**Background**

Spraying contractors and farm cooperatives treat small, broken-up fields that a tractor cannot enter. They need a four-rotor crop-spraying drone that travels in a pickup and is worked by one person. They already own chargers and lithium packs of 22.2 V and 16 Ah, each 76 × 190 × 65 mm and 2.05 kg. The drone must use these packs.

**Goals**

- Carry 10 litres (10 kg) of spray liquid.
- Hover for ten minutes with a full tank.
- Spray at least 2.2 L/min, without dripping when off.
- Give a full thrust of at least twice the take-off weight, for gusts and steep turns.
- Pack down by hand, without tools, to a floor area of 1.05 × 0.9 m and a height of 650 mm.
- Stand safely on a 15° slope. Anything moved for packing must stay where it is left, even before it is secured.
- Refill without opening the body.
- Cut power to every drive from outside, with all covers on.
- Let a damaged leg be changed from outside with hand tools.

**Constraints**

- Take-off mass at most 25 kg, the limit of the licence class.
- A full-tank landing at 1 m/s must leave no permanent bend.
- Work is outdoors, in farm chemicals, dust and rain, with daily rinsing.
- 150 machines a year, at a middle price: repairs must be cheap, and large tooling must earn its cost.
- The maker is a small machine builder with a general metal and plastics shop. It cannot make carbon-fibre laminate, and its moulds for hollow vessels take no metal inserts.

---

**What the ten litres demand**

The 25 kg limit leaves 15 kg for the empty machine with its packs. I set a budget of 14.5 kg. My piece-by-piece estimate is 16.9 kg with wiring, so I size the drives for 26.9 kg at take-off, or 26.9 × 9.81 / 4 = 66 N per rotor in hover. The arms are sized for 150 N at each motor.

**Rotors, body and balance**

1. **Propellers of 770 mm.** Ideal hover power rises as diameter falls. A 600 mm propeller would need 770/600 = 1.28 times the power and cut ten minutes to about eight.

2. **Arms at 35° to the cross axis, from the cut corners of a long body.** The body is 264 × 448 mm, which suits a long tank between the skids. Arms of this length at 45° would put the motors 879 mm apart across the machine, with 109 mm between the discs. At 35° the motors stand 983 × 926 mm apart, and the smallest gap is 156 mm.

3. **Tank below, packs on top.** The tank hangs under the body, so its changing weight stays near the middle. Only 5 mm remains between them. The body is 50 mm high inside and the packs are 65 mm, so they lie on the upper plate under a canopy. The price is that the canopy comes off for each pack change, by four thumb screws.

4. **Two packs in series.** Hover takes 4 × 18 + 2.8 = 75 A at 44.4 V. In parallel the common lead would carry 150 A, too much for one 110 A plug. A loop key in the rear panel opens the plus lead from outside.

**Drives**

5. **Direct-drive outrunners, 100 rpm/V, 2.6 N m rated and 5.5 N m peak.** I estimate 2.57 N m in hover with a full tank, which leaves almost no continuous margin; the load falls as the tank empties. Peak speed, 3,850 rpm, needs 38.5 V of the 44.4 V, before losses in the windings and the packs' sag, so thrust must also be tested on nearly empty packs. There is no reducer. Two 6901 bearings carry the 12 mm shaft. Each speed controller is screwed under the aluminium motor deck, which cools it.

6. **Folding blades on bushes.** The bolt clamps a steel bush, not the blade. A wave washer gives light friction, so the blades swing out on spin-up and fold back for carrying.

**An arm that folds but does not rattle**

7. **The arms fold sideways by 125° and wrap round the body.** Folded down, the motors' axes would end 387 − 369 = 18 mm above the ground, and the pods are 45 mm in radius. All four turn the same way, so one hinge suits every corner.

8. **A threaded sleeve carries the flight load.** At full thrust the joint sees 150 N × 0.369 m = 55 N m. Left to the hinge, that couple would act across 14 mm washers, with about 4 kN on their edges. The sleeve takes it across the 44 mm heads, with about 1.3 kN. It screws onto the fork (M48 × 2) and draws the tongue in by a cone. After six turns it slides back along the tube. Nothing on a bare tube would hold it there: on a slope it could run 254 mm, to the motor mount. So a ribbed rubber collar sits behind the tongue. Its ribs drag on the sleeve's lip from about where the O-ring on the tongue lets go, and its flange stops the sleeve after 54 mm. At 80 g the sleeve needs only 0.08 × 9.81 × sin 15° = 0.2 N of drag.

9. **Disc springs press two friction washers on the tongue.** I estimate 3 N m of holding torque. On a 15° slope the arm needs 1.4 kg × 9.81 × sin 15° × 0.36 m = 1.3 N m.

10. **Aluminium tubes, 35 mm across.** The inner stub has a 1.5 mm wall. At the root block it sees 150 N × 464.5 mm / 1,268 mm³ = 55 MPa. The outer tube has a 1 mm wall and sees 56 MPa at its grub-screw hole; even tripled by the notch, that is 168 of the 276 MPa at which 6061-T6 yields. A 29 × 22 mm passage through the hinge takes the spray hose, and the leads with their plugs on.

**Body and landing gear**

11. **Two 3 mm phenolic plates joined by four milled root blocks.** Carbon laminate is ruled out; phenolic routes cleanly and insulates. Each block holds an arm and, through the lower plate, a leg socket. Landing loads thus pass from socket to block through the clamped plate, without bending it, and a socket unscrews from below.

12. **Splayed legs on two skids, in 7075 tube.** The track is 540 mm. With the centre of mass at arm height, the machine tips sideways only beyond atan(270/387) = 35° with all arms out. Packing is worse: with both arms of one side folded in and one on the other side at its widest swing, the empty machine's centre of mass shifts by about 1.4 kg × 1,007 mm / 16.9 kg = 83 mm, and the angle drops to atan(187/387) = 26°. Someone may well take the packs out first. The shift is then 1.4 × 1,007 / 12.8 = 110 mm and the angle atan(160/387) = 22°; a track of 404 mm would leave only atan(92/387) = 13°. At the budgeted 14.5 kg, less 4.1 kg of packs, the shift is 1.4 × 1,007 / 10.4 = 136 mm and the angle atan((270 − 136)/387) = 19°. The wide stance bends the legs further on landing, but stresses them no more. At their yield, about 500 MPa, the four legs store 4 × M²L/6EI = 25 J, with M = 166 N m and L = 353 mm. A landing brings 13 J, and the weight 3 J more as it sinks 10 mm, which makes 500 × √(16/25) = 400 MPa. That is with all four sharing; if one skid lands first and takes it all, its two legs see 500 × √(16/12.5) = 566 MPa and yield. They need a thicker wall before release: 2 mm would bring about 430 MPa, for 0.25 kg to be saved elsewhere. The test must include this. Moulded tees join leg and skid, and rubber caps alone touch the ground.

**Keeping liquid and current apart**

13. **A rotomoulded HDPE tank.** At 150 a year a blow mould would not pay. The mould takes no inserts, so 16 bought bosses with brass threads are spin-welded in. A spout behind the body takes the filler cap, clear of the canopy.

14. **Pump, meter and main fittings stay under the tank.** Hoses rise to tees on the tank's rails and enter the body through grommets, so no spray joint lies inside. At 3.5 bar the four tips pass about 2.55 L/min; the pump gives 5 L/min open. The nozzles have anti-drip valves.

15. **One distribution board feeds everything.** AWG12 leads take 18 A to each arm, with slack at the fold and slit foam plugs to hold them. The satellite receiver stands 51 mm above the packs; its compass must be tested while they give 75 A.

**Making 150 a year**

- Plates and panels: routed phenolic laminate.
- Root blocks, motor mounts, caps, hubs and leg sockets: milled aluminium.
- Fork, tongue and sleeve: turned, then milled.
- Rails, tray, covers and guards: laser-cut aluminium; only the tray is bent.
- Blades and tee halves: injection-moulded PA6-GF30. At 1,200 tee halves and 600 blades of each hand a year, the tools should pay; quotes must show it.
- Canopy: thermoformed ASA. Its white radome is turned, as one small disc needs no tool.
- Bought: motors, controllers, pump, meter, nozzles, fittings, avionics, springs and screws.

**Assembly and service**

1. Screw the posts and the wired board to the lower plate.
2. Build each arm on the bench with hinge, leads and motor; set it on the plate from above.
3. Screw on both gear sides from below.
4. Complete the tank with rails, pump and hoses; hang it on eight posts.
5. Fit guards and spray rods, then the avionics and panels.
6. Close with the upper plate, then fit receiver and propellers.
7. Strap in the packs, plug them in and fit the canopy. The power key goes in last.

For service, an opening under each pack gives access to the board's fuses and plugs.

**Check against the brief**

| Target | Verdict |
|---|---|
| 10 L | Not shown; I estimate 10.06 L below the spout's crown, almost nothing to spare, and 0.2 mm more wall takes it up: the tank must be drawn larger |
| Owned packs | Size and voltage met; the buyer must confirm the QS8 sockets and 240 A for seconds, which the model assumes |
| 10 min hover | To be tested; 0.8 × 16 Ah / 75 A gives 10.2 min |
| 2.2 L/min, no drip | To be tested; 2.55 L/min expected |
| Thrust twice the weight | To be tested; 4 × 147 / 264 N = 2.2 from the blades, but 5.5 / 2.57 = 2.1 from the motors' peak torque |
| Packed size | Met: about 0.80 × 0.93 m, 565 mm high |
| 15° slope, moved pieces stay put | Stability met by estimate, at 26° in the worst packing pose with the packs in and 22° with them out, or 19° at the budgeted weight; hold of arms, blades, rotors and loosened sleeves to be tested |
| Refill, outside power cut, leg change | Met; a leg is changed together with its bonded socket |
| 25 kg take-off | Missed on the piece estimate, 26.9 kg; the budget of 24.5 kg is not yet reached |
| Landing at 1 m/s | To be tested once the legs are thicker; ½ × 26.9 × 1² = 13 J to absorb, about 400 of 500 MPa in the legs if all four share it, but 566 if two take it all; the tank's jolt on rails and lower plate must be worked out |
| Chemicals, rain and rinsing | To be tested, with dust; the drain holes are open, so the board needs a coating, which isn't in the model yet |
| Middle price | Not costed; parts, moulds and repairs must be priced |

Two further weak spots stay open. The stowed blades are held only by their washers, and the rotors only by their motors' magnets; if they creep on the slope, stiffer washers or a rotor brake must go in. The motors run at their rating with a full tank; a heat run must show that they bear it, or larger ones are needed. Weight comes first in the next round, since it also eases the motors. The model that follows still has the full weight, and may not be released until that is put right. At least 2.65 kg must come out of the milled parts, plates, tank wall and wiring, each recalculated for its load: 1.9 kg to meet the limit, 0.25 kg for the thicker legs, and 0.5 kg because 16.9 kg is only an estimate. If they cannot yield it, would the buyer accept 7.3 kg of liquid per flight?

design.py (build123d, millimetres) builds the pieces and their assembly, and ends with product, the parts list, where each made piece names the folder of its shop programs. Its other words: bodies: what moves as one, the first standing still; joins: how the copies of a body hold; joints: a tree, each at 0 in the pose drawn; stops: copies that meet at the end of a range; order: each copy with the way it comes from, and how far; show: about six seconds of the product at work; carries: the load of its use; yearly: how many are made in a year; spec: the ratings, loads, sizes and flows of such a product; drives: what moves each axis; tools: tool points with their payload; balances: it walks, flies, swims or balances; harnesses: wires and cables with their ends, holds and runs, cut to length; tolerances: datums, sizes and fits that matter, by piece. Part 1 of 4:

FILE: design.py
"""Agricultural spraying quadcopter, 10 litres, with four folding arms. The nose points to -y."""
import functools
from math import cos, dist, hypot, radians, sin, sqrt, tan

from build123d import *


# ---- Screws: pitch, clearance hole, key
PITCH = {3: 0.5, 4: 0.7, 5: 0.8}
CLEAR = {3: 3.4, 4: 4.5}
CAP_HEAD = {3: (5.5, 2.5), 4: (7, 3), 5: (8.5, 4)}  # ISO 4762: head, key
BUTTON_HEAD = {3: (5.7, 1.65, 2), 4: (7.6, 2.2, 2.5)}  # ISO 7380: head, height, key
SINK_D = 9  # ISO 10642 M4
GRUB_D, GRUB_L, GRUB_KEY, GRUB_TIP, GRUB_HOLE = 3, 3, 1.5, 0.75, 2  # each grub screw's cone seats in a hole of its tube and clocks it without play

ARM_Z = 387
BODY_W, BODY_L, BODY_H, BODY_R = 264, 448, 56, 10
PLATE_T, PANEL_T, PANEL_INSET = 3, 2, 3.5
BELLY_Z, DECK_Z = ARM_Z - BODY_H / 2, ARM_Z + BODY_H / 2
FLOOR_Z, CEILING_Z = BELLY_Z + PLATE_T, DECK_Z - PLATE_T
ROOM_H = CEILING_Z - FLOOR_Z
END_PANEL_L, SIDE_PANEL_L = 184, 343
END_TABS, SIDE_TABS = (-60, 60), (-135, -45, 45, 135)
TAB_W, TAB_H, TAB_PLAY, TAB_RELIEF, TAB_LEAD = 16, 2.8, 0.3, 3.2, 1
HATCH_W, HATCH_L, HATCH_Y = 64, 84, 152  # openings in the upper plate, over the avionics and for the battery plugs
DECK_POST_X = 93  # two posts keep the upper plate from buckling at full thrust
WINDOW_W, WINDOW_L, WINDOW_X, WINDOW_Y = 44, 56, 62, 98  # lightening windows in the upper plate
SERVICE_WINDOW = (54, 84, 6)  # through pad, tray and upper plate: each pack is the lid over the board's plugs and fuses
DRAINS = [(30, 208), (118, 140)]  # in each quarter of the lower plate

# ---- Arms: x runs out along the arm from the body's cut corner
ROOT_X, ROOT_Y, ARM_ANGLE, ARM_L = 113, 198, 35, 462
TUBE_D, TUBE_WALL, STUB_WALL, BOND_GAP = 35, 1, 1.5, 0.2
BLOCK_FRONT, BLOCK_REAR, BLOCK_W, BLOCK_REAR_W = -2.5, -58, 58, 42  # the root block
BLOCK_WALL, BLOCK_WEB, BLOCK_R, BLOCK_SCREW, BLOCK_TAP = 8.5, 2, 5.5, (-6.5, 24), 11
RIB_X, RIB_W, RIB_L, RIB_T = -30.5, 15, 78, 7  # the block's foot, which takes the leg's screws
STUB_START, LEAD_IN = -56.5, 0.5
LUG_W, LUG_H, LUG_R = 14, 9, 3.2  # carries the canopy screw
SEAL_T, SEAL_GRIP = 4, 1  # the canopy squeezes it
PLUG_T, PLUG_BORE, PLUG_GRIP, PLUG_SLIT, PLUG_X = 10, 10.8, 1.2, 1, (-51.5, 312)  # slit foam plugs slip over the finished leads and hold them in the tubes

# ---- Folding joint: each half is drawn along z, with its butt face at z = 0 and its tube below
FOLD_X, FOLD_ANGLE = 93, 125
PIN_Y, PIN_D, PIN_FREE = 14, 6, 6.1  # the tongue floats on the hinge screw, so that the sleeve centres it
PIN_L, PIN_PLAY, PIN_THREAD, PIN_HEAD = 16, 0.03, (5, 6), (10, 2.5)  # low-head shoulder screw
HEAD_D, SOCKET_D, SOCKET_DEPTH = 44, 40, 32
PASSAGE, PASSAGE_Y = (29, 22), -4  # passes the hose and the leads with their plugs on
FORK_L, TONGUE_L, TONGUE_HEAD = 66, 52, 20
LOCK_D, LOCK_PITCH, LOCK_START, LOCK_END = 48, 2, 17, 27  # M48 x 2
LOCK_PLAY = 0.15  # the sleeve's thread is cut this much oversize, to be 6H once it is hard anodised
RING_D, RING_START, RING_END = 49, 31, 36
EAR_H, EAR_R, EAR_CHAMFER, LEAF_T, TONGUE_W, TONGUE_PLAY, RECESS_Y = 7, 6, 4, 3, 6, 0.1, 3
KNUCKLE_TOL = 0.02  # on each face of slot and tongue: the washers go in, and the sleeve passes over both heads
FRICTION_D, FRICTION_BORE, FRICTION_T = 14, 6.2, 1  # two washers hold the unlocked arm at any angle with about 3 N m
DISC_D, DISC_T, DISC_H, DISC_PRESS = 12.5, 0.7, 1, 0.22  # DIN 2093 A; two nested springs press with 1300 N
RECESS_DEPTH = (HEAD_D / 2 - PIN_Y) * tan(radians(FOLD_ANGLE / 2))  # its edge is the folded stop
GRUB_FROM_END = 14
ORING_D, ORING_CORD, GROOVE_D, GROOVE_START, GROOVE_END = 41.5, 1.5, 41.7, 16.5, 18.7  # its drag keeps the sleeve from shaking loose
SLEEVE_D, SLEEVE_L, SLEEVE_LIP, SLEEVE_PLAY, SLEEVE_THREAD, SLEEVE_RELIEF = 53, 54, 5, 0.15, 13, 4
FLUTES, FLUTE_D, FLUTE_DEPTH, FLUTE_L = 8, 11, 1.8, 28
SLEEVE_TRAVEL = 54
PARK_D, PARK_ROOT_D, PARK_RIBS, PARK_FLANGE, PARK_GRIP = 40.4, 37, 9, (44, 3), 0.5  # the rubber collar that holds the loosened sleeve
UNLOCKED = SLEEVE_TRAVEL / LOCK_PITCH * 360

# ---- Pod: the origin is where the motor's axis crosses the tube's
POD_D, POD_H, POD_WALL, POD_DECK = 90, 30, 2, 3.5
NECK_END, NECK_ROOT, TUBE_END, NECK_D, NECK_W, NECK_EAR, NECK_GAP = -90, -48, -51, 41, 60, 7, 0.7
NECK_SCREWS = [(x, y) for x in (-83, -71) for y in (-25.5, 25.5)]
MOUNT_GRUB_X = -77  # keeps the motor upright
CAP_GASKET_T = 1  # foam that shuts the gap between mount and cap
LEAD_WAY, LEAD_WAY_Z, NECK_WALL = (22, 11), -9, 4  # from the tube into the controller's room, wholly under the deck
COVER_T, COVER_SCREW_R, COVER_BOSS_D, COVER_TAP = 3, 41, 8, 7
PHASE_X, PHASE_SLOT, PHASE_PITCH = 32, (24, 10), 6
GUARD_R, GUARD_W, GUARD_T, GUARD_ANGLES = 58, 10, 2, (-50, -25, 0, 25, 50)
POST_D, POST_L, POST_TAP = 6, 65, 8
ESC_L, ESC_W, ESC_H, ESC_X, ESC_EAR_T, ESC_SCREW_Y = 38, 56, 17, -7, 2, 32.5
POD_LAMP_X, POD_LAMP = -31, (30, 12)
MOTOR_D, MOTOR_H, MOTOR_RIM, MOTOR_SEAT_D, MOTOR_PCD = 88, 42, 35, 46, 44
STATOR_D, STATOR_H, STATOR_Z, STATOR_SLOTS, AIR_GAP, MAGNET_T = 81, 20, 11, 36, 0.3, 1.9
SHAFT_D, BEARING_D, BEARING_W, BEARING_Z, MOTOR_TUBE_D = 12, 24, 6, (3, 27), 30  # bearing 6901

# ---- Propeller: the hub stands on z = 0, a blade turns about its origin
PIVOT_X, HUB_W, HUB_T, HUB_BLOCK, HUB_LUG_T = 31, 24, 8, 24, 4
HUB_SCREWS = [(x, y) for x in (-9, 9) for y in (-17, 17)]
HUB_PLATE_T, ROOT_D, ROOT_T, WASHER_D, WASHER_T = 3, 26, 6, 16, 1.6
BUSH_D, BUSH_BORE, BUSH_PLAY, WASHER_BORE = 8, 5.2, 0.2, 8.4
WAVE_T, WAVE_GAP, WAVE_PRESS = 0.4, 0.7, 0.2  # a light wave washer presses on each blade with about 35 N
BLADE_GAP = WAVE_GAP + ROOT_T + WASHER_T
BLADE_FOLD, BLADE_EDGE, BLADE_CAMBER = 113, 0.9, 0.06
BLADE_ROWS = [  # from the pivot, chord, leading edge, thickness, rise, pitch angle; a rotor lifts about 67 N at 2600 rpm and 147 N at 3850
    (7, 19, 9.5, 5, 0, 0), (20, 25, 12, 5.2, 0, 4), (40, 42, 17, 5.2, 1, 15), (65, 62, 22, 5, 3, 21), (100, 68, 24, 4.8, 3.5, 20),
    (155, 60, 22, 4.4, 4.5, 17), (220, 49, 18, 3.7, 6.5, 14), (285, 37, 14, 2.9, 8.5, 12), (330, 27, 9, 2.1, 10, 11), (354, 16, 2, 1.5, 10.5, 10)]
ROTOR_ANGLES = (99, 155, 63, 55)  # front right, rear right, rear left, front left
BLADE_ANGLES = ((-3, 0), (0, -70), (0, 0), (0, 0))
STOW_HUB, STOW_FOLD = 108, 84  # for carrying, the hub stands across the arm and both blades point back along it

# ---- Drop rod and nozzle, in the pod's frame
HOLDER_D, HOLDER_TIP_D, HOLDER_L, HOLDER_FLANGE_D, HOLDER_FLANGE_T, HOLDER_PCD = 20, 18, 52, 36, 3, 29
ROD_D, ROD_WALL, ROD_SEAT, ROD_END = 14, 1, 25, -170
NOZZLE_TOP, NOZZLE_D, NOZZLE_END, VALVE_Z, VALVE_D, VALVE_REACH = -156, 20, -200, -179, 26, 39
NOZZLE_CAP_D, NOZZLE_CAP_H = 27, 22
INLET_X, DROP_BEND_Z, DROP_BEND_R, DROP_ANGLE, REDUCER_L = -15, -120, 50, 42, 34
HOSE_HOLE_X, HOSE_HOLE_D = -100, 13

# ---- Canopy: thermoformed over a tool, wall as drawn down from 3 mm sheet
CANOPY_Z, CREASE_Z, CANOPY_TOP = 405, 436, 560
CANOPY_SHEET, CANOPY_WALL, CANOPY_GAP, CANOPY_DRAFT, CANOPY_HOLE = 3, 1.6, 1, 3, 4
CROWN_W, CROWN_FRONT, CROWN_REAR, CROWN_CUT = 110, -78, 156, 22
CANOPY_R, CROWN_R, CREASE_R = 14, 13, 12
RADOME_D, RADOME_H, RADOME_R, RADOME_NOTCH = 64, 5, 4, 7
RADOME_HOLE, RADOME_SPIGOT, RADOME_WALL = 46, 4, 2  # it laps over the crown and is cemented to it all round
SHIELD_W, SHIELD_L, SHIELD_Z, DENT_DEPTH = 80, 92, 503, 2.5
SCOOP_Z, SCOOP_L, SCOOP_D = 482, 94, (38, 18)
DIMPLE, DIMPLE_Z, DIMPLE_Y = (40, 22), 530, (147, 101)  # a finger hollow in each side, on the line between these places on crease and crown

# ---- Landing gear
TRACK, SKID_D, SKID_L, LEG_D, GEAR_WALL, LEG_Y, SPLAY = 540, 20, 592, 22, 1, 172, 27.18
FOOT_D, FOOT_L, FOOT_GRIP = 32, 36, 0.8
SKID_Z = FOOT_D / 2
LEG_SPAN = (BELLY_Z - SKID_Z) / cos(radians(SPLAY))  # from the skid's axis to the lower plate
LEG_TOP_X = TRACK / 2 - LEG_SPAN * sin(radians(SPLAY))
SHOE_L, SHOE_W, SHOE_BOSS, SHOE_DEPTH, SHOE_FLOOR, SHOE_BOLT = 47, 27, 28, 33, 9, 17
SHOE_FLANGE_W, SHOE_T = 44, 5  # screwed from below, through the lower plate into the root block
SHOE_SCREWS = [(x, y) for x in (-16, 16) for y in (-17.5, 17.5)]
TEE_L, TEE_H, TEE_WALL, TEE_GAP, TEE_BOLTS, TEE_LEG_BOLT = 92, 64, 3, 0.3, [(-21, 20), (21, 20)], 46
TEE_PEG_X, TEE_PEG_D, TEE_PEG_L, TEE_PEG_HOLE = 30, 4, 2.5, 4.5  # pegs place and clock the skid
TEE_BALL_Y = 2  # the leg's branch ends above the skid's axis, so that only the rubber caps meet the ground
LEG_START = SKID_D / 2 + 0.5
LEG_L = LEG_SPAN - SHOE_FLOOR - LEG_START

# ---- Tank, in the product's frame
TANK_W, TANK_L, TANK_FLOOR, TANK_TOP, TANK_WALL, TANK_R = 212, 372, 168, 354, 3, 22
TANK_FACE_W, TANK_SIDE_L = 112, 232
CHIN_Z, CHIN_Y, TAIL_Z, TAIL_Y = 226, -98, 232, 122
BILGE_FRONT_Z, BILGE_REAR_Z, BILGE_ANGLE = 188, 210, 29
LEDGE_X, LEDGE_Z, LEDGE_R = 76, 310, 6
SPOUT_D, SPOUT_Z, SPOUT_R, FILLER_Y, FILLER_Z = 60, LEDGE_Z, 42, 264, 362  # the tank holds its 10 litres below the spout's crown
FILLER_BORE, FILLER_D, FILLER_PITCH, FILLER_H = 36, 50, 3, 24
OUTLET_Y, OUTLET_BORE, OUTLET_D, OUTLET_PITCH, OUTLET_H = -20, 20, 32, 2, 27
NECK_FLANGE_T, CAP_WALL, CAP_DEPTH, CAP_RIM, GASKET_T, GASKET_SQUEEZE = 4, 5, 17, 7, 2, 0.3
FILLER_CAP_T, OUTLET_CAP_T, VENT_D = 4, 9, 6
FILLER_FLUTES, OUTLET_FLUTES, SEAL_LAND = 14, 10, 1.2  # a wet hand grips the flutes, and the neck's narrow land sinks easily into the gasket
SPIGOT_WALL = 2  # centres each neck in its opening
FILLER_OPENING, OUTLET_OPENING = FILLER_BORE + 2 * SPIGOT_WALL, OUTLET_BORE + 2 * SPIGOT_WALL
STRAINER_RIM_D, STRAINER_RIM_T = 23, 2
PORT_D, PORT_PITCH, PORT_L = 13.16, 1.337, 7  # G1/4
BOSS_D, BOSS_T, BOSS_HOLE, BOSS_L = 18, 2, 12, 9  # each insert comes moulded into a blind HDPE boss, which is spin-welded into the wall
INSERT_D, INSERT_L, INSERT_TAP, ANCHOR_AF, ANCHOR_T = 6, 9, 8, 8, 2
FACE_INSERTS = [(x, z) for x in (-34, 34) for z in (250, 314)]
RAIL_INSERT_X, RAIL_INSERT_Y = 91, (-88, -30, 30, 88)
RAIL_X, RAIL_W, RAIL_L, RAIL_T, RAIL_GROMMET = 102, 40, 228, 2, (13, 10, 16)
RAIL_HOLE = 5.5  # the bosses are placed by a jig, whatever the tank shrinks, and these holes take what is left
RAIL_Z = LEDGE_Z + BOSS_T
HANGER_X, HANGER_Y, HANGER_D = 113, (-106, -72, 72, 106), 8
HANGER_L = BELLY_Z - RAIL_Z - RAIL_T

# ---- Pump and plumbing
PUMP_Y, PUMP_Z, PUMP_D, PUMP_START, PUMP_L, PUMP_FOOT_W, PUMP_FOOT_T, PUMP_PORT = 55, 136, 48, -33, 123, 76, 3, 42
PUMP_SCREWS = [(x, PUMP_Y + y) for x in (-16, 16) for y in (-32, 32)]
PUMP_FOOT_Z = TANK_FLOOR - BOSS_T
PIPE_X, PIPE_D, PIPE_BORE, FITTING_D, FITTING_REACH, FITTING_GRIP, ELBOW_DROP = 68, 12, 8, 21, 30, 18, 17.5
OUTLET_CAP_Z = TANK_FLOOR - OUTLET_H - GASKET_T + GASKET_SQUEEZE - OUTLET_CAP_T
PIPE_Z = OUTLET_CAP_Z - ELBOW_DROP
LOOP_ANGLE, LOOP_REACH, LOOP_R = 22, 95, 40
METER_Y, METER_L = -30, 66
SPLIT_Y, SPLIT_TILT, SPLIT_REACH, TEE_REACH = 128, 40, 27, 22
RISER_X, RISER_Y, RISER_EAR_D, BRANCH_REACH = 117, 4, 30, 55  # the side tees stand on the rails, so that no hose has a joint inside the body
LEAD_HOLE_X, LEAD_HOLE_Y = 96, -23
BIG_GROMMET, SMALL_GROMMET, HOSE_GROMMET, GROMMET_LIP, GROMMET_BARB = (20, 14, 25), (12, 8, 16), (10, 6, 14), 2, 0.7  # hole, bore and flange

# ---- Electrics
VOLTS, AMPS = 44.4, {"drive": 18, "phase": 27, "pump": 2.5, "avionics": 0.3}  # hovering with a full tank
PACK_AMPS = 4 * AMPS["drive"] + AMPS["pump"] + AMPS["avionics"]
OUTPUT_NETS = ("M4", "M1", "FLOW", "+5V", "PUMP", "M2", "M3", "GND")
BOARD_W, BOARD_L, BOARD_T, BOARD_R, BOARD_LIFT = 120, 140, 1.6, 5, 8
BOARD_HOLES = [(x, y) for x in (-54, 54) for y in (-60, 60)]
BOARD_Z = FLOOR_Z + BOARD_LIFT
INLET_Y, INLET_PITCH, INLET_HOLE = 46, 14, 4.8  # the battery lead's solder holes
CONTROLLER, CONTROLLER_PAD_T = (48, 72, 16), 3
POWER_MODULE, POWER_MODULE_Y = (34, 46, 14), -143
RADIO, RADIO_Y = (52, 26, 13), -190
CAMERA_W, CAMERA_H, CAMERA_T, CAMERA_Z, LAMP_X, LAMP_D, CAMERA_SCREW_X, CAMERA_LEAD_D = 102, 40, 19, 384, 33, 18, 42, 12
PACK, PACK_X, PACK_PAD_T, PACK_SPACER = (76, 190, 65), 48, 2, (28, 62)
TRAY_W, TRAY_T, TRAY_LIP, TRAY_PLAY, TRAY_SCREW_Y, TRAY_SLOT_Y = 172, 1.5, 15, 1.5, 75, (58, 80)
PACK_Z = DECK_Z + TRAY_T + PACK_PAD_T
STRAP_Y, STRAP_W, STRAP_T, PACK_LEAD_Y = 55, 20, 1.5, 165
STRAP_X = PACK_X + PACK[0] / 2 + STRAP_T / 2
QS8, QS8_PITCH, QS8_PIN, QS8_DEPTH, QS8_GRIP, QS8_WALL = (26, 13.5), 12.4, 8, 12, 18, 1.5  # QS8 anti-spark plug, 110 A without end and 300 A for seconds
KEY_X, KEY_SOCKET_L, KEY_PROUD, KEY_FLANGE, KEY_SCREW = 50, 20, 3, (44, 18, 4), 18.5  # the power key's socket in the rear panel
GPS_Y, GPS_D, GPS_H, GPS_TOP, GPS_PCD, GPS_TAP = 13, 62, 17, 552, 34, 6  # the receiver stands free under the radome
MAST_D, MAST_PITCH, MAST_TAP, MAST_PLATE_D, MAST_PLATE_T, GPS_LEAD_Y = 8, 24, 11, 44, 4, -26
TIE_BASE, TIE_H, LEAD_TIE_Y = 19, 4.5, 118
MAST_L = GPS_TOP - GPS_H - MAST_PLATE_T - DECK_Z - TRAY_T

UP, DOWN = (Align.CENTER, Align.CENTER, Align.MIN), (Align.CENTER, Align.CENTER, Align.MAX)
FROM_Y = (Align.CENTER, Align.MIN)
ALONG_X, ALONG_Y, FLIP = Rot(0, 90, 0), Rot(-90, 0, 0), Rot(180, 0, 0)
BACK_X, BACK_Y = Rot(0, -90, 0), Rot(90, 0, 0)
SIDES = (1, -1)
CORNERS = ((1, -1), (1, 1), (-1, 1), (-1, -1))
HEADINGS = (-ARM_ANGLE, ARM_ANGLE, 180 - ARM_ANGLE, 180 + ARM_ANGLE)
ROOTS = [Pos(sx * ROOT_X, sy * ROOT_Y) * Rot(0, 0, a) for (sx, sy), a in zip(CORNERS, HEADINGS)]
SHOES = [Pos(sx * LEG_TOP_X, sy * LEG_Y) * Rot(0, 0, 90 - 90 * sx) for sx, sy in CORNERS]


def polar(r, angle):
    return r * cos(radians(angle)), r * sin(radians(angle))


def point(place, x=0, y=0, z=0):
    """Where a point of a placed piece lies."""
    return tuple((place * Pos(x, y, z)).position)


def way(place, x=0, y=0, z=0):
    """Where a direction of a placed piece points."""
    return tuple(Vector(point(place, x, y, z)) - place.position)


BLOCK_REAR_SCREW, *BLOCK_FOOT_SCREWS = sorted(point(ROOTS[0].inverse() * SHOES[0], *p)[:2] for p in SHOE_SCREWS)
BLOCK_COLUMNS = [(x, s * y) for x, y in (BLOCK_SCREW, BLOCK_REAR_SCREW) for s in SIDES]
BLOCK_FEET = [(x, s * y) for x, y in BLOCK_FOOT_SCREWS for s in SIDES]  # on both hands, so that one block suits every corner
BLOCK_HOLES = [point(root, *p)[:2] for root in ROOTS for p in BLOCK_COLUMNS]
SHOE_HOLES = [point(shoe, *p)[:2] for shoe in SHOES for p in SHOE_SCREWS]
BELLY_HOLES = [p for p in BLOCK_HOLES if all(dist(p, q) > 1 for q in SHOE_HOLES)]
HANGER_HOLES = [(s * HANGER_X, y) for s in SIDES for y in HANGER_Y]
RAIL_INSERTS = [(s * RAIL_INSERT_X, y) for s in SIDES for y in RAIL_INSERT_Y]
RISERS = [(s * RISER_X, RISER_Y) for s in SIDES]
HOSE_HOLES = [(sx * RISER_X, RISER_Y + sy * BRANCH_REACH) for sx, sy in CORNERS]
DECK_POSTS = [(s * DECK_POST_X, 0) for s in SIDES]
ESC_SCREWS = [(ESC_X, s * ESC_SCREW_Y) for s in SIDES]
TRAY_HOLES = [(0, s * TRAY_SCREW_Y) for s in SIDES]
MAST_TOPS = [(0, -s * MAST_PITCH / 2) for s in SIDES]
MAST_FEET = [(x, GPS_Y + y) for x, y in MAST_TOPS]
GPS_SCREWS = [polar(GPS_PCD / 2, a) for a in (0, 135, 225)]  # unevenly spaced, so that the compass fits one way only
COVER_SCREWS = [polar(COVER_SCREW_R, a) for a in (45, 135, 225, 315)]
MOTOR_SCREWS = [polar(MOTOR_PCD / 2, a) for a in (45, 135, 225, 315)]
HOLDER_SCREWS = [polar(HOLDER_PCD / 2, a) for a in (0, 120, 240)]
GUARD_POSTS = [polar(GUARD_R, a) for a in GUARD_ANGLES]


# ======== Features that many pieces share

def pilot_depth(size, depth):
    return depth + 3 * PITCH[size]


def tapped(size, depth):
    """A blind tapped hole, down from each current location, with its pilot hole below."""
    Cylinder(size / 2, depth, align=DOWN, mode=Mode.SUBTRACT)
    Cylinder((size - PITCH[size]) / 2, pilot_depth(size, depth), align=DOWN, mode=Mode.SUBTRACT)


def half_section(profile):
    """The sketch of a turned piece from its (diameter, z) corners."""
    with BuildSketch(Plane.XZ) as sketch:
        with BuildLine():
            Polyline([(d / 2, z) for d, z in profile], close=True)
        make_face()
    return sketch.sketch


def turned(profile):
    with BuildPart() as piece:
        revolve(half_section(profile), Axis.Z)
    return piece.part


def ring(outer, bore, length):
    with BuildPart() as piece:
        with BuildSketch():
            Circle(outer / 2)
            Circle(bore / 2, mode=Mode.SUBTRACT)
        extrude(amount=length)
    return piece.part


def octagon(side, front, rear, front_cut, rear_cut, radius, z=0):
    """The body's plan. The cuts are the distances of the corner faces from the middle, along the arms."""
    nx, ny = polar(1, ARM_ANGLE)
    right = [((front_cut - front * ny) / nx, -front), (side, -(front_cut - side * nx) / ny), (side, (rear_cut - side * nx) / ny), ((rear_cut - rear * ny) / nx, rear)]
    with BuildSketch(Plane.XY.offset(z)) as plan:
        Polygon(*right, *[(-x, y) for x, y in reversed(right)], align=None)
        fillet(plan.vertices(), radius)
    return plan.sketch


def along_arm(x, y):
    return x * cos(radians(ARM_ANGLE)) + abs(y) * sin(radians(ARM_ANGLE))


BODY_PLAN = (BODY_W / 2, BODY_L / 2, BODY_L / 2, along_arm(ROOT_X, ROOT_Y), along_arm(ROOT_X, ROOT_Y))
CROWN_PLAN = (CROWN_W / 2, -CROWN_FRONT, CROWN_REAR, along_arm(CROWN_W / 2 - CROWN_CUT, CROWN_FRONT), along_arm(CROWN_W / 2 - CROWN_CUT, CROWN_REAR))


# ======== Body

def body_plate():
    """What both plates have: the outline and the panels' slots."""
    with BuildPart() as plate:
        extrude(octagon(*BODY_PLAN, BODY_R), PLATE_T)
        with BuildSketch():
            with Locations([(x, s * (BODY_L / 2 - PANEL_INSET)) for x in END_TABS for s in SIDES]):
                SlotCenterToCenter(TAB_W, PANEL_T + TAB_PLAY)
            with Locations([(s * (BODY_W / 2 - PANEL_INSET), y) for y in SIDE_TABS for s in SIDES]):
                SlotCenterToCenter(TAB_W, PANEL_T + TAB_PLAY, rotation=90)
        extrude(amount=PLATE_T, mode=Mode.SUBTRACT)
    return plate.part


def make_lower_plate():
    with BuildPart() as plate:
        add(body_plate())
        with Locations(BELLY_HOLES + SHOE_HOLES + HANGER_HOLES + DECK_POSTS + [(sx * x, sy * y) for x, y in DRAINS for sx, sy in CORNERS]):
            Hole(CLEAR[4] / 2)
        with Locations(BOARD_HOLES):
            Hole(CLEAR[3] / 2)
        with Locations(HOSE_HOLES):
            Hole(HOSE_GROMMET[0] / 2)
        with Locations((LEAD_HOLE_X, LEAD_HOLE_Y)):
            Hole(BIG_GROMMET[0] / 2)
    return plate.part


def make_upper_plate():
    with BuildPart() as plate:
        add(body_plate())
        with BuildSketch():
            with Locations([r * Pos(BLOCK_FRONT, 0) for r in ROOTS]):
                RectangleRounded(2 * BLOCK_WALL + 2, LUG_W + 2 * LUG_R + 2, LUG_R)  # the root blocks' lugs stand in these notches
            with GridLocations(0, 2 * HATCH_Y, 1, 2):
                RectangleRounded(HATCH_W, HATCH_L, 12)
            with GridLocations(2 * WINDOW_X, 2 * WINDOW_Y, 2, 2):
                RectangleRounded(WINDOW_W, WINDOW_L, 12)
            with GridLocations(2 * PACK_X, 0, 2, 1):
                RectangleRounded(*SERVICE_WINDOW)
            with GridLocations(2 * STRAP_X + 3, 2 * STRAP_Y, 2, 2):
                SlotCenterToCenter(STRAP_W, 7, rotation=90)
        extrude(amount=PLATE_T, mode=Mode.SUBTRACT)
        with Locations(BLOCK_HOLES + TRAY_HOLES + DECK_POSTS + MAST_FEET):
            Hole(CLEAR[4] / 2)
        with Locations((0, GPS_LEAD_Y)):
            Hole(SMALL_GROMMET[0] / 2)
    return plate.part


def panel(length, tabs):
    with BuildPart() as wall:
        with BuildSketch() as outline:
            Rectangle(length, ROOM_H)
            with Locations([(x, 0) for x in tabs]):
                Rectangle(TAB_W, ROOM_H + 2 * TAB_H)
                with GridLocations(TAB_W + TAB_RELIEF, ROOM_H, 2, 2):
                    Circle(TAB_RELIEF / 2, mode=Mode.SUBTRACT)  # corner reliefs
            tips = outline.vertices().group_by(Axis.Y)
            chamfer(tips[0] + tips[-1], TAB_LEAD)
        extrude(amount=PANEL_T)
    return wall.part


def make_side_panel():
    return panel(SIDE_PANEL_L, SIDE_TABS)


QS8_SOCKET = tuple(size + 2 * QS8_WALL for size in QS8)


def make_rear_panel():
    with BuildPart() as wall:
        add(panel(END_PANEL_L, END_TABS))
        with BuildSketch():
            with Locations((KEY_X, 0)):
                RectangleRounded(QS8_SOCKET[1] + 0.4, QS8_SOCKET[0] + 0.4, 2)
                with GridLocations(0, 2 * KEY_SCREW, 1, 2):
                    Circle(CLEAR[3] / 2)
        extrude(amount=PANEL_T, mode=Mode.SUBTRACT)
    return wall.part


CAMERA_LEAD_Z = CAMERA_Z + 8


def make_front_panel():
    with BuildPart() as wall:
        add(panel(END_PANEL_L, END_TABS))
        with Locations([(s * CAMERA_SCREW_X, CAMERA_Z - ARM_Z) for s in SIDES]):
            Hole(CLEAR[3] / 2)
        with Locations((0, CAMERA_LEAD_Z - ARM_Z)):
            Hole(CAMERA_LEAD_D / 2)
    return wall.part


def block_plan(inset):
    """The root block from above, or what lies so far inside its slanted sides."""
    right = [(BLOCK_FRONT, BLOCK_W / 2 - inset), (BLOCK_FRONT - BLOCK_WALL, BLOCK_W / 2 - inset), (BLOCK_REAR, BLOCK_REAR_W / 2 - inset)]
    return right + [(x, -y) for x, y in reversed(right)]


def make_root_block():
    """Spaces the plates and joins an arm to its leg: the stub is bonded into both walls, and the webs carry the shear between them."""
    underside = Plane.XY.offset(-ROOM_H / 2)
    with BuildPart() as block:
        with BuildSketch(underside):
            Polygon(*block_plan(0), align=None)
        extrude(amount=ROOM_H)
        with BuildSketch(underside) as foot:
            Polygon(*block_plan(0), align=None)
            with Locations((RIB_X, 0)):
                RectangleRounded(RIB_W, RIB_L, 4)
            fillet([v for v in foot.vertices() if abs(v.X - RIB_X) < RIB_W and abs(v.Y) < BLOCK_W / 2], BLOCK_R)
        extrude(amount=RIB_T)
        for floor in (RIB_T, 0):  # the pocket, and a window on each side of the rib
            with BuildSketch(underside.offset(floor)) as pocket:
                Polygon(*block_plan(BLOCK_WEB), align=None)
                with Locations(((BLOCK_FRONT + BLOCK_REAR) / 2, 0)):
                    Rectangle(BLOCK_FRONT - BLOCK_REAR - 2 * BLOCK_WALL, BLOCK_W, mode=Mode.INTERSECT)
                if not floor:
                    with Locations((RIB_X, 0)):
                        Rectangle(RIB_W, RIB_L, mode=Mode.SUBTRACT)
                fillet(pocket.vertices(), BLOCK_R)
            extrude(amount=ROOM_H, mode=Mode.SUBTRACT)
        with Locations((BLOCK_FRONT - BLOCK_WALL / 2, 0, ROOM_H / 2)):
            Box(BLOCK_WALL, LUG_W, LUG_H, align=UP)
        with Locations(Pos(BLOCK_FRONT, 0) * ALONG_X):
            CounterSinkHole((TUBE_D + BOND_GAP) / 2, (TUBE_D + BOND_GAP) / 2 + LEAD_IN, BLOCK_FRONT - STUB_START, 90)
            Hole(TUBE_D / 2 - STUB_WALL)
        with Locations(Pos(BLOCK_FRONT, 0, BODY_H / 2) * ALONG_X):
            Hole(3 / 2)
        with Locations([Pos(*p) * turn * Pos(0, 0, ROOM_H / 2) for p in BLOCK_COLUMNS for turn in (Location(), FLIP)]):
            tapped(4, BLOCK_TAP)
        with Locations(BLOCK_FEET):
            Cylinder(4 / 2, ROOM_H / 2, align=DOWN, mode=Mode.SUBTRACT)
        with Locations(Pos(BLOCK_SCREW[0], 0) * BACK_Y):
            Cylinder(GRUB_D / 2, BLOCK_W / 2, align=UP, mode=Mode.SUBTRACT)
    return block.part


def make_root_seal():
    with BuildPart() as seal:
        with BuildSketch() as outline:
            RectangleRounded(BLOCK_W, ROOM_H, 1)
            with Locations((0, ROOM_H / 2)):
                RectangleRounded(LUG_W, 2 * LUG_H, LUG_R)
            fillet([v for v in outline.vertices() if abs(v.Y - ROOM_H / 2) < 0.01 and abs(v.X) < LUG_W], LUG_R)
        extrude(amount=SEAL_T)
        Hole((TUBE_D - SEAL_GRIP) / 2)
        with Locations((0, BODY_H / 2)):
            Hole(CLEAR[3] / 2)
    return seal.part


# ======== Canopy

def skirt_plan(z):
    return [d + CANOPY_GAP + CANOPY_WALL + (DECK_Z - z) * tan(radians(CANOPY_DRAFT)) for d in BODY_PLAN]


def facet(k, heading, low, high, z):
    """The plane of sloping face k at height z on its middle line from low to high, with y up the slope."""
    lean = (skirt_plan(CREASE_Z)[k] - CROWN_PLAN[k]) / (CANOPY_TOP - CREASE_Z)
    a, b, normal = Vector(*low, CREASE_Z), Vector(*high, CANOPY_TOP), Vector(*polar(1, heading), lean)
    return Plane(a + (b - a) * ((z - CREASE_Z) / (CANOPY_TOP - CREASE_Z)), x_dir=(b - a).cross(normal), z_dir=normal)


def shield(plane, shrink):
    with BuildSketch(plane) as sketch:
        w, top = SHIELD_W / 2 - shrink, SHIELD_L / 2 - shrink
        waist = (SHIELD_W - SHIELD_L) / 2
        with BuildLine():
            FilletPolyline((w, waist), (w, top), (-w, top), (-w, waist), radius=12 - shrink)
            ThreePointArc((-w, waist), (0, -top), (w, waist))
        make_face()
    return sketch.sketch


def scoop(plane, shrink):
    with BuildSketch(plane) as sketch:
        low, high = SCOOP_D[0] / 2 - shrink, SCOOP_D[1] / 2 - shrink
        s = (low - high) / SCOOP_L
        c = sqrt(1 - s * s)
        with BuildLine():
            foot = ThreePointArc((-low * c, low * s), (0, -low), (low * c, low * s))
            head = ThreePointArc((high * c, SCOOP_L + high * s), (0, SCOOP_L + high), (-high * c, SCOOP_L + high * s))
            Line(foot @ 1, head @ 0)
            Line(head @ 1, foot @ 0)
        make_face()
    return sketch.sketch


def dimple(plane, shrink):
    with BuildSketch(plane) as sketch:
        SlotOverall(DIMPLE[0] - 2 * shrink, DIMPLE[1] - 2 * shrink, rotation=90)
    return sketch.sketch


@functools.cache
def canopy_form(inset, bottom=CANOPY_Z):
    """The solid under the canopy's outer skin, or under a skin so far inside it."""
    rise, crease, top = CANOPY_TOP - CREASE_Z, CREASE_Z - inset / 3, CANOPY_TOP - inset
    leans = [(a - b) / rise for a, b in zip(skirt_plan(CREASE_Z), CROWN_PLAN)]
    crown = [d + inset * (lean - hypot(1, lean)) for d, lean in zip(CROWN_PLAN, leans)]
    levels = [([d - inset for d in skirt_plan(z)], z) for z in (bottom, crease)] + [(crown, top)]
    proud = skirt_plan(CREASE_Z)[0] - BODY_PLAN[0]
    dents = [(shield, facet(1, -90, (0, -BODY_L / 2 - proud), (0, CROWN_FRONT), SHIELD_Z))]
    dents += [(dimple, facet(0, 90 - 90 * s, (s * (BODY_W / 2 + proud), DIMPLE_Y[0]), (s * CROWN_W / 2, DIMPLE_Y[1]), DIMPLE_Z)) for s in SIDES]
    for (sx, sy), heading, root in zip(CORNERS, HEADINGS, ROOTS):
        y = (CROWN_REAR if sy > 0 else CROWN_FRONT) - sy * CROWN_CUT / 2 / tan(radians(ARM_ANGLE))
        dents.append((scoop, facet(4 if sy > 0 else 3, heading, point(root, proud)[:2], (sx * (CROWN_W - CROWN_CUT) / 2, y), SCOOP_Z)))
    with BuildPart() as form:
        loft([octagon(*plan, CANOPY_R - inset, z) for plan, z in levels], ruled=True)
        fillet(form.edges().filter_by_position(Axis.Z, top - 0.01, top + 0.01), CROWN_R - inset)
        fillet(form.edges().filter_by_position(Axis.Z, crease - 0.01, crease + 0.01), CREASE_R - inset)
        for outline, plane in dents:
            loft([outline(plane.offset(1 - inset), -2 - inset / 4), outline(plane.offset(-DENT_DEPTH - inset), 2 * DENT_DEPTH - inset / 4)], ruled=True, mode=Mode.SUBTRACT)
    return form.part


def make_canopy():
    with BuildPart() as canopy:
        add(canopy_form(0))
        add(canopy_form(CANOPY_WALL, CANOPY_Z - 1), mode=Mode.SUBTRACT)
        with Locations((0, GPS_Y, CANOPY_TOP)):
            Cylinder(RADOME_HOLE / 2, 10, mode=Mode.SUBTRACT)
        with Locations([r * Pos(0, 0, DECK_Z) * ALONG_X for r in ROOTS]):
            Cylinder(CANOPY_HOLE / 2, 10, mode=Mode.SUBTRACT)
    return canopy.part


RADOME_BORE = RADOME_HOLE - 2 * RADOME_WALL
RADOME_UNDERSIDE = [(RADOME_HOLE - BOND_GAP - 2 * LEAD_IN, -RADOME_SPIGOT), (RADOME_HOLE - BOND_GAP, LEAD_IN - RADOME_SPIGOT), (RADOME_HOLE - BOND_GAP, 0), (RADOME_D, 0)]


def make_radome():
    """The window through which the receiver sees the sky and shows its status lamp."""
    with BuildPart() as radome:
        revolve(half_section(RADOME_UNDERSIDE + [(RADOME_D, RADOME_H), (0, RADOME_H), (0, RADOME_H - RADOME_WALL), (RADOME_BORE, RADOME_H - RADOME_WALL), (RADOME_BORE, -RADOME_SPIGOT)]), Axis.Z)
        fillet(radome.edges().filter_by(GeomType.CIRCLE).sort_by(Axis.Z)[-1], RADOME_R)
        with Locations((0, -RADOME_D / 2)):  # a notch points to the nose
            Hole(RADOME_NOTCH / 2)
    return radome.part


# ======== Arm and folding joint

STUB_L = FOLD_X - FORK_L + SOCKET_DEPTH - STUB_START
TUBE_START = FOLD_X + TONGUE_L - SOCKET_DEPTH
TUBE_L = ARM_L + TUBE_END - TUBE_START
GRUB_IN_TUBE, STUB_GRUB_Z = SOCKET_DEPTH - GRUB_FROM_END, BLOCK_SCREW[0] - STUB_START
GRUB_TOP = TUBE_D / 2 - (GRUB_HOLE - GRUB_TIP) / 2 + GRUB_L  # from the tube's axis, when seated
HOSE_HOLE_Z, MOUNT_GRUB_Z = (ARM_L + x - TUBE_START for x in (HOSE_HOLE_X, MOUNT_GRUB_X))


def make_arm_stub():
    with BuildPart() as stub:
        add(ring(TUBE_D, TUBE_D - 2 * STUB_WALL, STUB_L))
        with Locations(Pos(0, 0, STUB_L - GRUB_IN_TUBE) * BACK_X):
            Cylinder(GRUB_HOLE / 2, TUBE_D, align=UP, mode=Mode.SUBTRACT)
        with Locations(Pos(0, 0, STUB_GRUB_Z) * BACK_Y):
            Cylinder(GRUB_HOLE / 2, TUBE_D, align=UP, mode=Mode.SUBTRACT)
    return stub.part


def make_arm_tube():
    with BuildPart() as tube:
        add(ring(TUBE_D, TUBE_D - 2 * TUBE_WALL, TUBE_L))
        with Locations(Pos(0, 0, GRUB_IN_TUBE) * BACK_X):
            Cylinder(GRUB_HOLE / 2, TUBE_D, align=UP, mode=Mode.SUBTRACT)
        with Locations(Pos(0, 0, HOSE_HOLE_Z) * ALONG_X):
            Cylinder(HOSE_HOLE_D / 2, TUBE_D, align=UP, mode=Mode.SUBTRACT)
        with Locations(Pos(0, 0, MOUNT_GRUB_Z) * ALONG_X):
            Cylinder(GRUB_HOLE / 2, TUBE_D, align=UP, mode=Mode.SUBTRACT)
    return tube.part


def make_tube_plug():
    with BuildPart() as plug:
        with BuildSketch():
            Circle((TUBE_D - 2 * TUBE_WALL + PLUG_GRIP) / 2)
            Circle(PLUG_BORE / 2, mode=Mode.SUBTRACT)
            Rectangle(PLUG_SLIT, TUBE_D, align=FROM_Y, mode=Mode.SUBTRACT)
        extrude(amount=PLUG_T)
    return plug.part


def hinge_inside(length):
    """The tube's socket and the hollow beyond it, from the socket's mouth to the solid head."""
    seat, floor = TUBE_D + BOND_GAP, SOCKET_DEPTH - length
    return [(seat + 2 * LEAD_IN, -length), (seat, LEAD_IN - length), (seat, floor), *[(TUBE_D - 2 * TUBE_WALL, z) for z in sorted({floor, -TONGUE_HEAD})]]


CONE_L = (HEAD_D - SOCKET_D) / 2  # the sleeve's lip seats on this cone, and climbs the tongue's tapered end by it
HINGE_NOSE = [(HEAD_D - 2 * EAR_CHAMFER, EAR_H), (HEAD_D, EAR_H - EAR_CHAMFER)]
FORK_OUTSIDE = HINGE_NOSE + [
    (HEAD_D, -LOCK_START), (LOCK_D - 3, -LOCK_START), (LOCK_D, -LOCK_START - 1.5), (LOCK_D, -LOCK_END), (LOCK_D - 3, -LOCK_END), (LOCK_D - 3, -RING_START),
    (RING_D, -RING_START), (RING_D, 1 - RING_END), (RING_D - 2, -RING_END), (SOCKET_D, -RING_END), (SOCKET_D, 1 - FORK_L), (SOCKET_D - 2, -FORK_L)]
TONGUE_OUTSIDE = HINGE_NOSE + [(HEAD_D, -TONGUE_HEAD), (SOCKET_D, -TONGUE_HEAD - CONE_L), (SOCKET_D, 5 - TONGUE_L), (SOCKET_D - 2.5, -TONGUE_L)]
GROOVE = [(HEAD_D, -GROOVE_START), (GROOVE_D, -GROOVE_START), (GROOVE_D, -GROOVE_END), (HEAD_D, -GROOVE_END)]
EAR_Y, SLOT_W = PASSAGE_Y + PASSAGE[1] / 2, TONGUE_W + 2 * FRICTION_T + TONGUE_PLAY
LEAF_TOP = SLOT_W / 2 + LEAF_T
PIN_TOP = LEAF_TOP + DISC_T + DISC_H - DISC_PRESS
PIN_SEAT_L = PIN_L + 0.5 - (PIN_TOP - LEAF_TOP)  # the shoulder stays off the floor, so that the screw sets the friction


def hinge_blank(outside, length):
    """What fork and tongue share: the turned body, the passage, and a knuckle that is rounded where the leads bend over it."""
    with BuildPart() as blank:
        revolve(half_section(outside + hinge_inside(length) + [(0, -TONGUE_HEAD), (0, EAR_H)]), Axis.Z)
        with BuildSketch(Plane.YZ):  # the butt face, cut down beside the knuckle
            Rectangle(HEAD_D, EAR_H, align=FROM_Y)
            with Locations((EAR_Y, 0)):
                RectangleRounded(HEAD_D, 2 * EAR_H, EAR_R, align=(Align.MIN, Align.CENTER), mode=Mode.SUBTRACT)
        extrude(amount=HEAD_D, both=True, mode=Mode.SUBTRACT)
        with BuildSketch():
            with Locations((0, PASSAGE_Y)):
                SlotOverall(*PASSAGE)
        extrude(amount=-TONGUE_HEAD, mode=Mode.SUBTRACT)
    return blank.part


def make_hinge_fork():
    with BuildPart() as fork:
        add(hinge_blank(FORK_OUTSIDE, FORK_L))
        with BuildSketch(Plane.XY.offset(-RECESS_DEPTH)):
            Rectangle(SLOT_W, HEAD_D, align=FROM_Y)
            with Locations((-LEAF_TOP, RECESS_Y)):  # the upper ear is a leaf, which the disc springs bend onto the friction washers
                Rectangle(HEAD_D, HEAD_D, align=(Align.MAX, Align.MIN))
        extrude(amount=RECESS_DEPTH + EAR_H, mode=Mode.SUBTRACT)
        with Locations(Pos(-LEAF_TOP, PIN_Y) * BACK_X):
            CounterBoreHole(PIN_THREAD[0] / 2, PIN_D / 2, PIN_SEAT_L)
        with Locations(Pos(0, 0, GRUB_FROM_END - FORK_L) * BACK_X):
            Cylinder(GRUB_D / 2, SOCKET_D, align=UP, mode=Mode.SUBTRACT)
    return fork.part


def make_hinge_tongue():
    with BuildPart() as tongue:
        add(hinge_blank(TONGUE_OUTSIDE, TONGUE_L))
        revolve(half_section(GROOVE), Axis.Z, mode=Mode.SUBTRACT)
        with BuildSketch(Plane.XY.offset(-RECESS_DEPTH)):  # room for the fork's ears
            with Locations((0, RECESS_Y)):
                Rectangle(HEAD_D, HEAD_D, align=FROM_Y)
                Rectangle(TONGUE_W, HEAD_D, align=FROM_Y, mode=Mode.SUBTRACT)
        extrude(amount=RECESS_DEPTH + EAR_H, mode=Mode.SUBTRACT)
        with Locations(Pos(0, PIN_Y) * ALONG_X):
            Hole(PIN_FREE / 2)
        with Locations(Pos(0, 0, GRUB_FROM_END - TONGUE_L) * ALONG_X):
            Cylinder(GRUB_D / 2, SOCKET_D, align=UP, mode=Mode.SUBTRACT)
    return tongue.part


SLEEVE_OUTSIDE = [(SLEEVE_D - 2, 0), (SLEEVE_D, 1), (SLEEVE_D, SLEEVE_L - 4), (SLEEVE_D - 6, SLEEVE_L)]
SLEEVE_SHOULDER = SLEEVE_L - SLEEVE_LIP
SLEEVE_BORE = [
    (HEAD_D + SLEEVE_PLAY + 1, SLEEVE_THREAD + SLEEVE_RELIEF), (HEAD_D + SLEEVE_PLAY, SLEEVE_THREAD + SLEEVE_RELIEF + 1.5), (HEAD_D + SLEEVE_PLAY, SLEEVE_SHOULDER - SLEEVE_PLAY / 2),
    (SOCKET_D + SLEEVE_PLAY, SLEEVE_SHOULDER + CONE_L - SLEEVE_PLAY / 2), (SOCKET_D + SLEEVE_PLAY, SLEEVE_L)]
SLEEVE_X = FOLD_X + TONGUE_HEAD - SLEEVE_SHOULDER
PARK_X = SLEEVE_X + SLEEVE_L + SLEEVE_TRAVEL  # where the loosened sleeve's end stops
PARK_L = PARK_X - FOLD_X - TONGUE_L


def flutes(d, count, z):
    with BuildSketch(Plane.XY.offset(z)) as sketch:
        with PolarLocations((d + FLUTE_D) / 2 - FLUTE_DEPTH, count):
            Circle(FLUTE_D / 2)
    return sketch.sketch


def make_lock_sleeve():
    thread = [(LOCK_D, 0), (LOCK_D, SLEEVE_THREAD), (LOCK_D + 0.4, SLEEVE_THREAD), (LOCK_D + 0.4, SLEEVE_THREAD + SLEEVE_RELIEF)]
    with BuildPart() as sleeve:
        revolve(half_section(thread + SLEEVE_BORE + SLEEVE_OUTSIDE[::-1]), Axis.Z)
        extrude(flutes(SLEEVE_D, FLUTES, SLEEVE_L), -FLUTE_L, mode=Mode.SUBTRACT)
    return sleeve.part


def make_sleeve_collar():
    """Its ribs drag on the loosened sleeve's lip, and its flange stops the sleeve."""
    pitch, bore, (flange, thick) = PARK_L / PARK_RIBS, TUBE_D - PARK_GRIP, PARK_FLANGE
    ribs = [(d, (n + a) * pitch - PARK_L) for n in range(PARK_RIBS) for d, a in ((PARK_ROOT_D, 0), (PARK_D, 0.4), (PARK_D, 0.6))]
    return turned([(bore, -PARK_L)] + ribs + [(PARK_ROOT_D, 0), (flange, 0), (flange, thick), (bore, thick)])


# ======== Pod

def saddle(side, x):
    """The section of one half of the tube clamp: an arch with two ears, above (1) or below (-1) the split."""
    split_z = NECK_GAP if side > 0 else 0
    with BuildSketch(Plane.YZ.offset(x)) as sketch:
        Circle(NECK_D / 2)
        RectangleRounded(NECK_W, 2 * NECK_EAR, 1)
        fillet([v for v in sketch.vertices() if abs(hypot(v.X, v.Y) - NECK_D / 2) < 0.01], 5.2)
        with Locations((0, split_z + side * NECK_D / 2)):
            Rectangle(NECK_W, NECK_D, mode=Mode.INTERSECT)
    return sketch.sketch


def make_motor_mount():
    with BuildPart() as mount:
        with BuildSketch() as plan:
            Circle(POD_D / 2)
            Rectangle(-NECK_ROOT, NECK_W, align=(Align.MAX, Align.CENTER))
            fillet([v for v in plan.vertices() if NECK_ROOT + 1 < v.X < 0], 12)
        extrude(amount=-POD_H)
        extrude(saddle(-1, NECK_END), NECK_ROOT - NECK_END)
        with BuildSketch(Plane.XY.offset(-POD_DECK)) as pocket:  # the controller's room
            Circle(POD_D / 2 - POD_WALL)
            with Locations(COVER_SCREWS):
                Circle(COVER_BOSS_D / 2, mode=Mode.SUBTRACT)
            with Locations([p for p in COVER_SCREWS if p[0] < 0]):
                Rectangle(POD_D, COVER_BOSS_D, align=(Align.MAX, Align.CENTER), mode=Mode.SUBTRACT)
            RectangleRounded(-NECK_ROOT - NECK_WALL, 2 * COVER_SCREWS[0][1] - COVER_BOSS_D, 7.5, align=(Align.MAX, Align.CENTER))
            fillet([v for v in pocket.vertices() if abs(v.Y) > 1 and v.X > -COVER_SCREWS[0][0] and abs(hypot(v.X, v.Y) - POD_D / 2 + POD_WALL) < 0.01], 7.5)
        extrude(amount=-POD_H, mode=Mode.SUBTRACT)
        with Locations(Pos(NECK_END, 0) * ALONG_X):
            Cylinder(TUBE_D / 2, TUBE_END - NECK_END, align=UP, mode=Mode.SUBTRACT)
        with BuildSketch(Plane.YZ.offset(TUBE_END)):
            with Locations((0, LEAD_WAY_Z)):
                SlotOverall(*LEAD_WAY)
        extrude(amount=NECK_ROOT + NECK_WALL - TUBE_END, mode=Mode.SUBTRACT)
        with BuildSketch():
            with Locations((PHASE_X, 0)):
                SlotOverall(*PHASE_SLOT, rotation=90)
        extrude(amount=-POD_DECK, mode=Mode.SUBTRACT)
        with Locations([Pos(*p, -POD_DECK) * FLIP for p in MOTOR_SCREWS]):
            CounterSinkHole(CLEAR[4] / 2, SINK_D / 2, POD_DECK, 90)
        with Locations([Pos(*p, -POD_H) * FLIP for p in COVER_SCREWS]):
            tapped(3, COVER_TAP)
        with Locations(NECK_SCREWS + ESC_SCREWS):
            Hole(3 / 2)
        with Locations((MOUNT_GRUB_X, 0)):
            Hole(GRUB_D / 2)
    return mount.part


def make_mount_cap():
    with BuildPart() as cap:
        extrude(saddle(1, NECK_END), NECK_ROOT - NECK_END)
        with Locations(Pos(NECK_END, 0) * ALONG_X):
            Cylinder(TUBE_D / 2, TUBE_END - NECK_END, align=UP, mode=Mode.SUBTRACT)
        with Locations(NECK_SCREWS):
            Hole(CLEAR[3] / 2)
    return cap.part


def make_cap_gasket():
    with BuildPart() as gasket:
        with BuildSketch():
            with Locations((NECK_END, 0)):
                Rectangle(NECK_ROOT - NECK_END, NECK_W, align=(Align.MIN, Align.CENTER))
                Rectangle(TUBE_END - NECK_END, TUBE_D, align=(Align.MIN, Align.CENTER), mode=Mode.SUBTRACT)
            with Locations(NECK_SCREWS):
                Circle(CLEAR[3] / 2, mode=Mode.SUBTRACT)
        extrude(amount=CAP_GASKET_T)
    return gasket.part


def guard_arc():
    with BuildSketch() as sketch:
        with BuildLine(mode=Mode.PRIVATE):
            arc = CenterArc((0, 0), GUARD_R, GUARD_ANGLES[0], GUARD_ANGLES[-1] - GUARD_ANGLES[0])
        SlotArc(arc, GUARD_W)
    return sketch.sketch

def make_pod_cover():
    with BuildPart() as cover:
        with BuildSketch():
            Circle(POD_D / 2)
            add(guard_arc())
            for angle in GUARD_ANGLES[::2]:
                Rectangle(GUARD_R, GUARD_W - 1, rotation=angle, align=(Align.MIN, Align.CENTER))
            with Locations((POD_LAMP_X, 0)):
                SlotOverall(POD_LAMP[0] + 0.6, POD_LAMP[1] + 0.6, rotation=90, mode=Mode.SUBTRACT)
        extrude(amount=COVER_T)
        with Locations(COVER_SCREWS + GUARD_POSTS):
            Hole(CLEAR[3] / 2)
        with Locations(HOLDER_SCREWS):
            Hole(3 / 2)
    return cover.part


def make_guard_bow():
    with BuildPart() as bow:
        extrude(guard_arc(), GUARD_T, dir=(0, 0, 1))
        with Locations(GUARD_POSTS):
            Hole(CLEAR[3] / 2)
    return bow.part


def make_motor_base():
    low, high = BEARING_Z
    top = high + BEARING_W
    with BuildPart() as base:
        revolve(half_section([
            (BEARING_D, 0), (MOTOR_D, 0), (MOTOR_D, 3), (MOTOR_PCD + 12, 3), (MOTOR_PCD + 8, 9), (MOTOR_TUBE_D + 4, 9), (MOTOR_TUBE_D + 4, STATOR_Z), (MOTOR_TUBE_D, STATOR_Z),
            (MOTOR_TUBE_D, top), (BEARING_D, top), (BEARING_D, high), (BEARING_D - 3, high), (BEARING_D - 3, low + BEARING_W), (BEARING_D, low + BEARING_W)]), Axis.Z)
        with Locations(MOTOR_SCREWS):
            Cylinder(4 / 2, 8, align=UP, mode=Mode.SUBTRACT)
    return base.part


def make_motor_stator():
    with BuildPart() as stator:
        with Locations((0, 0, STATOR_Z + STATOR_H / 2)):
            Cylinder(STATOR_D / 2 - 2, STATOR_H + 5)  # the coils stand out of the stack
            Cylinder(STATOR_D / 2 - 12, STATOR_H + 5, mode=Mode.SUBTRACT)
            Cylinder(STATOR_D / 2, STATOR_H)
            Hole(MOTOR_TUBE_D / 2)
            with PolarLocations(STATOR_D / 2 - 5, STATOR_SLOTS):
                Box(12, 1, STATOR_H + 5, mode=Mode.SUBTRACT)
    return stator.part


def make_motor_bell():
    bore, top = STATOR_D + 2 * (AIR_GAP + MAGNET_T), BEARING_Z[1] + BEARING_W
    with BuildPart() as bell:
        revolve(half_section([
            (0, 1), (SHAFT_D + 3, 1), (SHAFT_D + 3, BEARING_Z[0]), (SHAFT_D, BEARING_Z[0]), (SHAFT_D, top), (SHAFT_D + 3, top), (SHAFT_D + 3, top + 1),
            (MOTOR_SEAT_D, top + 1), (MOTOR_SEAT_D, MOTOR_H - 2), (bore, MOTOR_RIM - 1), (bore, 4), (MOTOR_D, 4), (MOTOR_D, MOTOR_RIM - 4),
            (MOTOR_D - 1, MOTOR_RIM - 3.5), (MOTOR_D, MOTOR_RIM - 3), (MOTOR_D, MOTOR_RIM), (MOTOR_D - 3, MOTOR_RIM + 1.5), (MOTOR_SEAT_D + 6, MOTOR_H),
            (SHAFT_D - 0.05, MOTOR_H), (SHAFT_D - 0.05, MOTOR_H + 3.5), (SHAFT_D - 1, MOTOR_H + 4), (0, MOTOR_H + 4)]), Axis.Z)
        with Locations([(*p, MOTOR_H) for p in HUB_SCREWS]):
            Cylinder(3 / 2, 7, align=DOWN, mode=Mode.SUBTRACT)
    return bell.part


def make_motor_magnets():
    return ring(STATOR_D + 2 * (AIR_GAP + MAGNET_T), STATOR_D + 2 * AIR_GAP, STATOR_H)


def make_speed_controller():
    with BuildPart() as esc:
        with BuildSketch(Plane.XY.offset(-POD_DECK)):
            with Locations((ESC_X, 0)):
                RectangleRounded(ESC_L, ESC_W, 4)
        extrude(amount=-ESC_H)
        with BuildSketch(Plane.XY.offset(-POD_DECK)):  # ears, by which it is screwed against the deck that cools it
            with Locations((ESC_X, 0)):
                SlotCenterToCenter(2 * ESC_SCREW_Y, 9, rotation=90)
            with Locations(ESC_SCREWS):
                Circle(CLEAR[3] / 2, mode=Mode.SUBTRACT)
        extrude(amount=-ESC_EAR_T)
        with Locations((POD_LAMP_X + 3, 0, -POD_DECK - ESC_H)):
            Box(POD_LAMP[1] + 6, POD_LAMP[0], 2, align=DOWN)  # the lamp's board
    return esc.part


def make_pod_lamp():
    with BuildPart() as lamp:
        with BuildSketch(Plane.XY.offset(-POD_DECK - ESC_H - 2)):
            with Locations((POD_LAMP_X, 0)):
                SlotOverall(*POD_LAMP, rotation=90)
        extrude(amount=-14)
        chamfer(lamp.faces().sort_by(Axis.Z)[0].edges(), 2)
    return lamp.part


# ======== Propeller

def make_propeller_hub():
    with BuildPart() as hub:
        with BuildSketch() as foot:
            SlotCenterToCenter(2 * PIVOT_X, HUB_W)
            RectangleRounded(28, 44, 5)
            fillet([v for v in foot.vertices() if abs(abs(v.Y) - HUB_W / 2) < 0.01 and abs(v.X) < PIVOT_X - 1], 4.5)
        extrude(amount=HUB_LUG_T)
        with BuildSketch():
            SlotCenterToCenter(2 * PIVOT_X, HUB_W)
        extrude(amount=HUB_T)
        with BuildSketch():
            RectangleRounded(HUB_BLOCK, HUB_W, 3)  # the folded blades stop on this block
        extrude(amount=HUB_T + BLADE_GAP)
        with Locations(FLIP):
            CounterSinkHole(SHAFT_D / 2, SHAFT_D / 2 + LEAD_IN, counter_sink_angle=90)
        with Locations(HUB_SCREWS):
            Hole(CLEAR[3] / 2)
        with GridLocations(2 * PIVOT_X, 0, 2, 1):
            Hole(5 / 2)
    return hub.part


def make_hub_plate():
    with BuildPart() as plate:
        with BuildSketch():
            SlotCenterToCenter(2 * PIVOT_X, HUB_W)
        extrude(amount=HUB_PLATE_T)
        with GridLocations(2 * PIVOT_X, 0, 2, 1):
            Hole(BUSH_BORE / 2)
    return plate.part


def blade_point(row, hand, along, skin=0):
    """A point of a blade section, along its chord from the nose (0) to the tail (1): on the back (1), the face (-1) or the mean line (0)."""
    x, chord, nose, thick, rise, pitch = row
    half = 0
    if skin:  # NACA four-digit thickness, opened to a blunt tail
        half = 5 * thick * (0.2969 * sqrt(along) - 0.126 * along - 0.3516 * along ** 2 + 0.2843 * along ** 3 - 0.1036 * along ** 4) + BLADE_EDGE / 2 * along ** 2
    y, z = nose - along * chord, 4 * BLADE_CAMBER * (chord - BLADE_ROWS[0][1]) * along * (1 - along) + skin * half
    c, s = polar(1, pitch)
    return Vector(x, hand * (y * c - z * s), rise + y * s + z * c)


@functools.cache
def blade(hand):
    stations = [(k / 7) ** 2 for k in range(8)]
    sections = []
    for row in BLADE_ROWS:
        skin = [blade_point(row, hand, a, 1) for a in stations[::-1]] + [blade_point(row, hand, a, -1) for a in stations[1:]]
        sections.append(Face(Wire([Edge.make_spline(skin, parameters=list(range(len(skin)))), Edge.make_line(skin[-1], skin[0])])))
    with BuildPart() as piece:
        loft(sections)
        Cone(ROOT_D / 2, ROOT_D / 2 - 0.2, ROOT_T / 2, align=UP)
        Cone(ROOT_D / 2 - 0.2, ROOT_D / 2, ROOT_T / 2, align=DOWN)
        Cylinder((BUSH_D + BUSH_PLAY) / 2, ROOT_T, mode=Mode.SUBTRACT)
        with Locations((-ROOT_D / 2, 0)):
            Box(0.8, ROOT_D, ROOT_T, mode=Mode.SUBTRACT)  # flat for the gate
    return piece.part


def make_blade_ccw():
    return blade(1)


def make_blade_cw():
    return blade(-1)


BUSH_L = BLADE_GAP
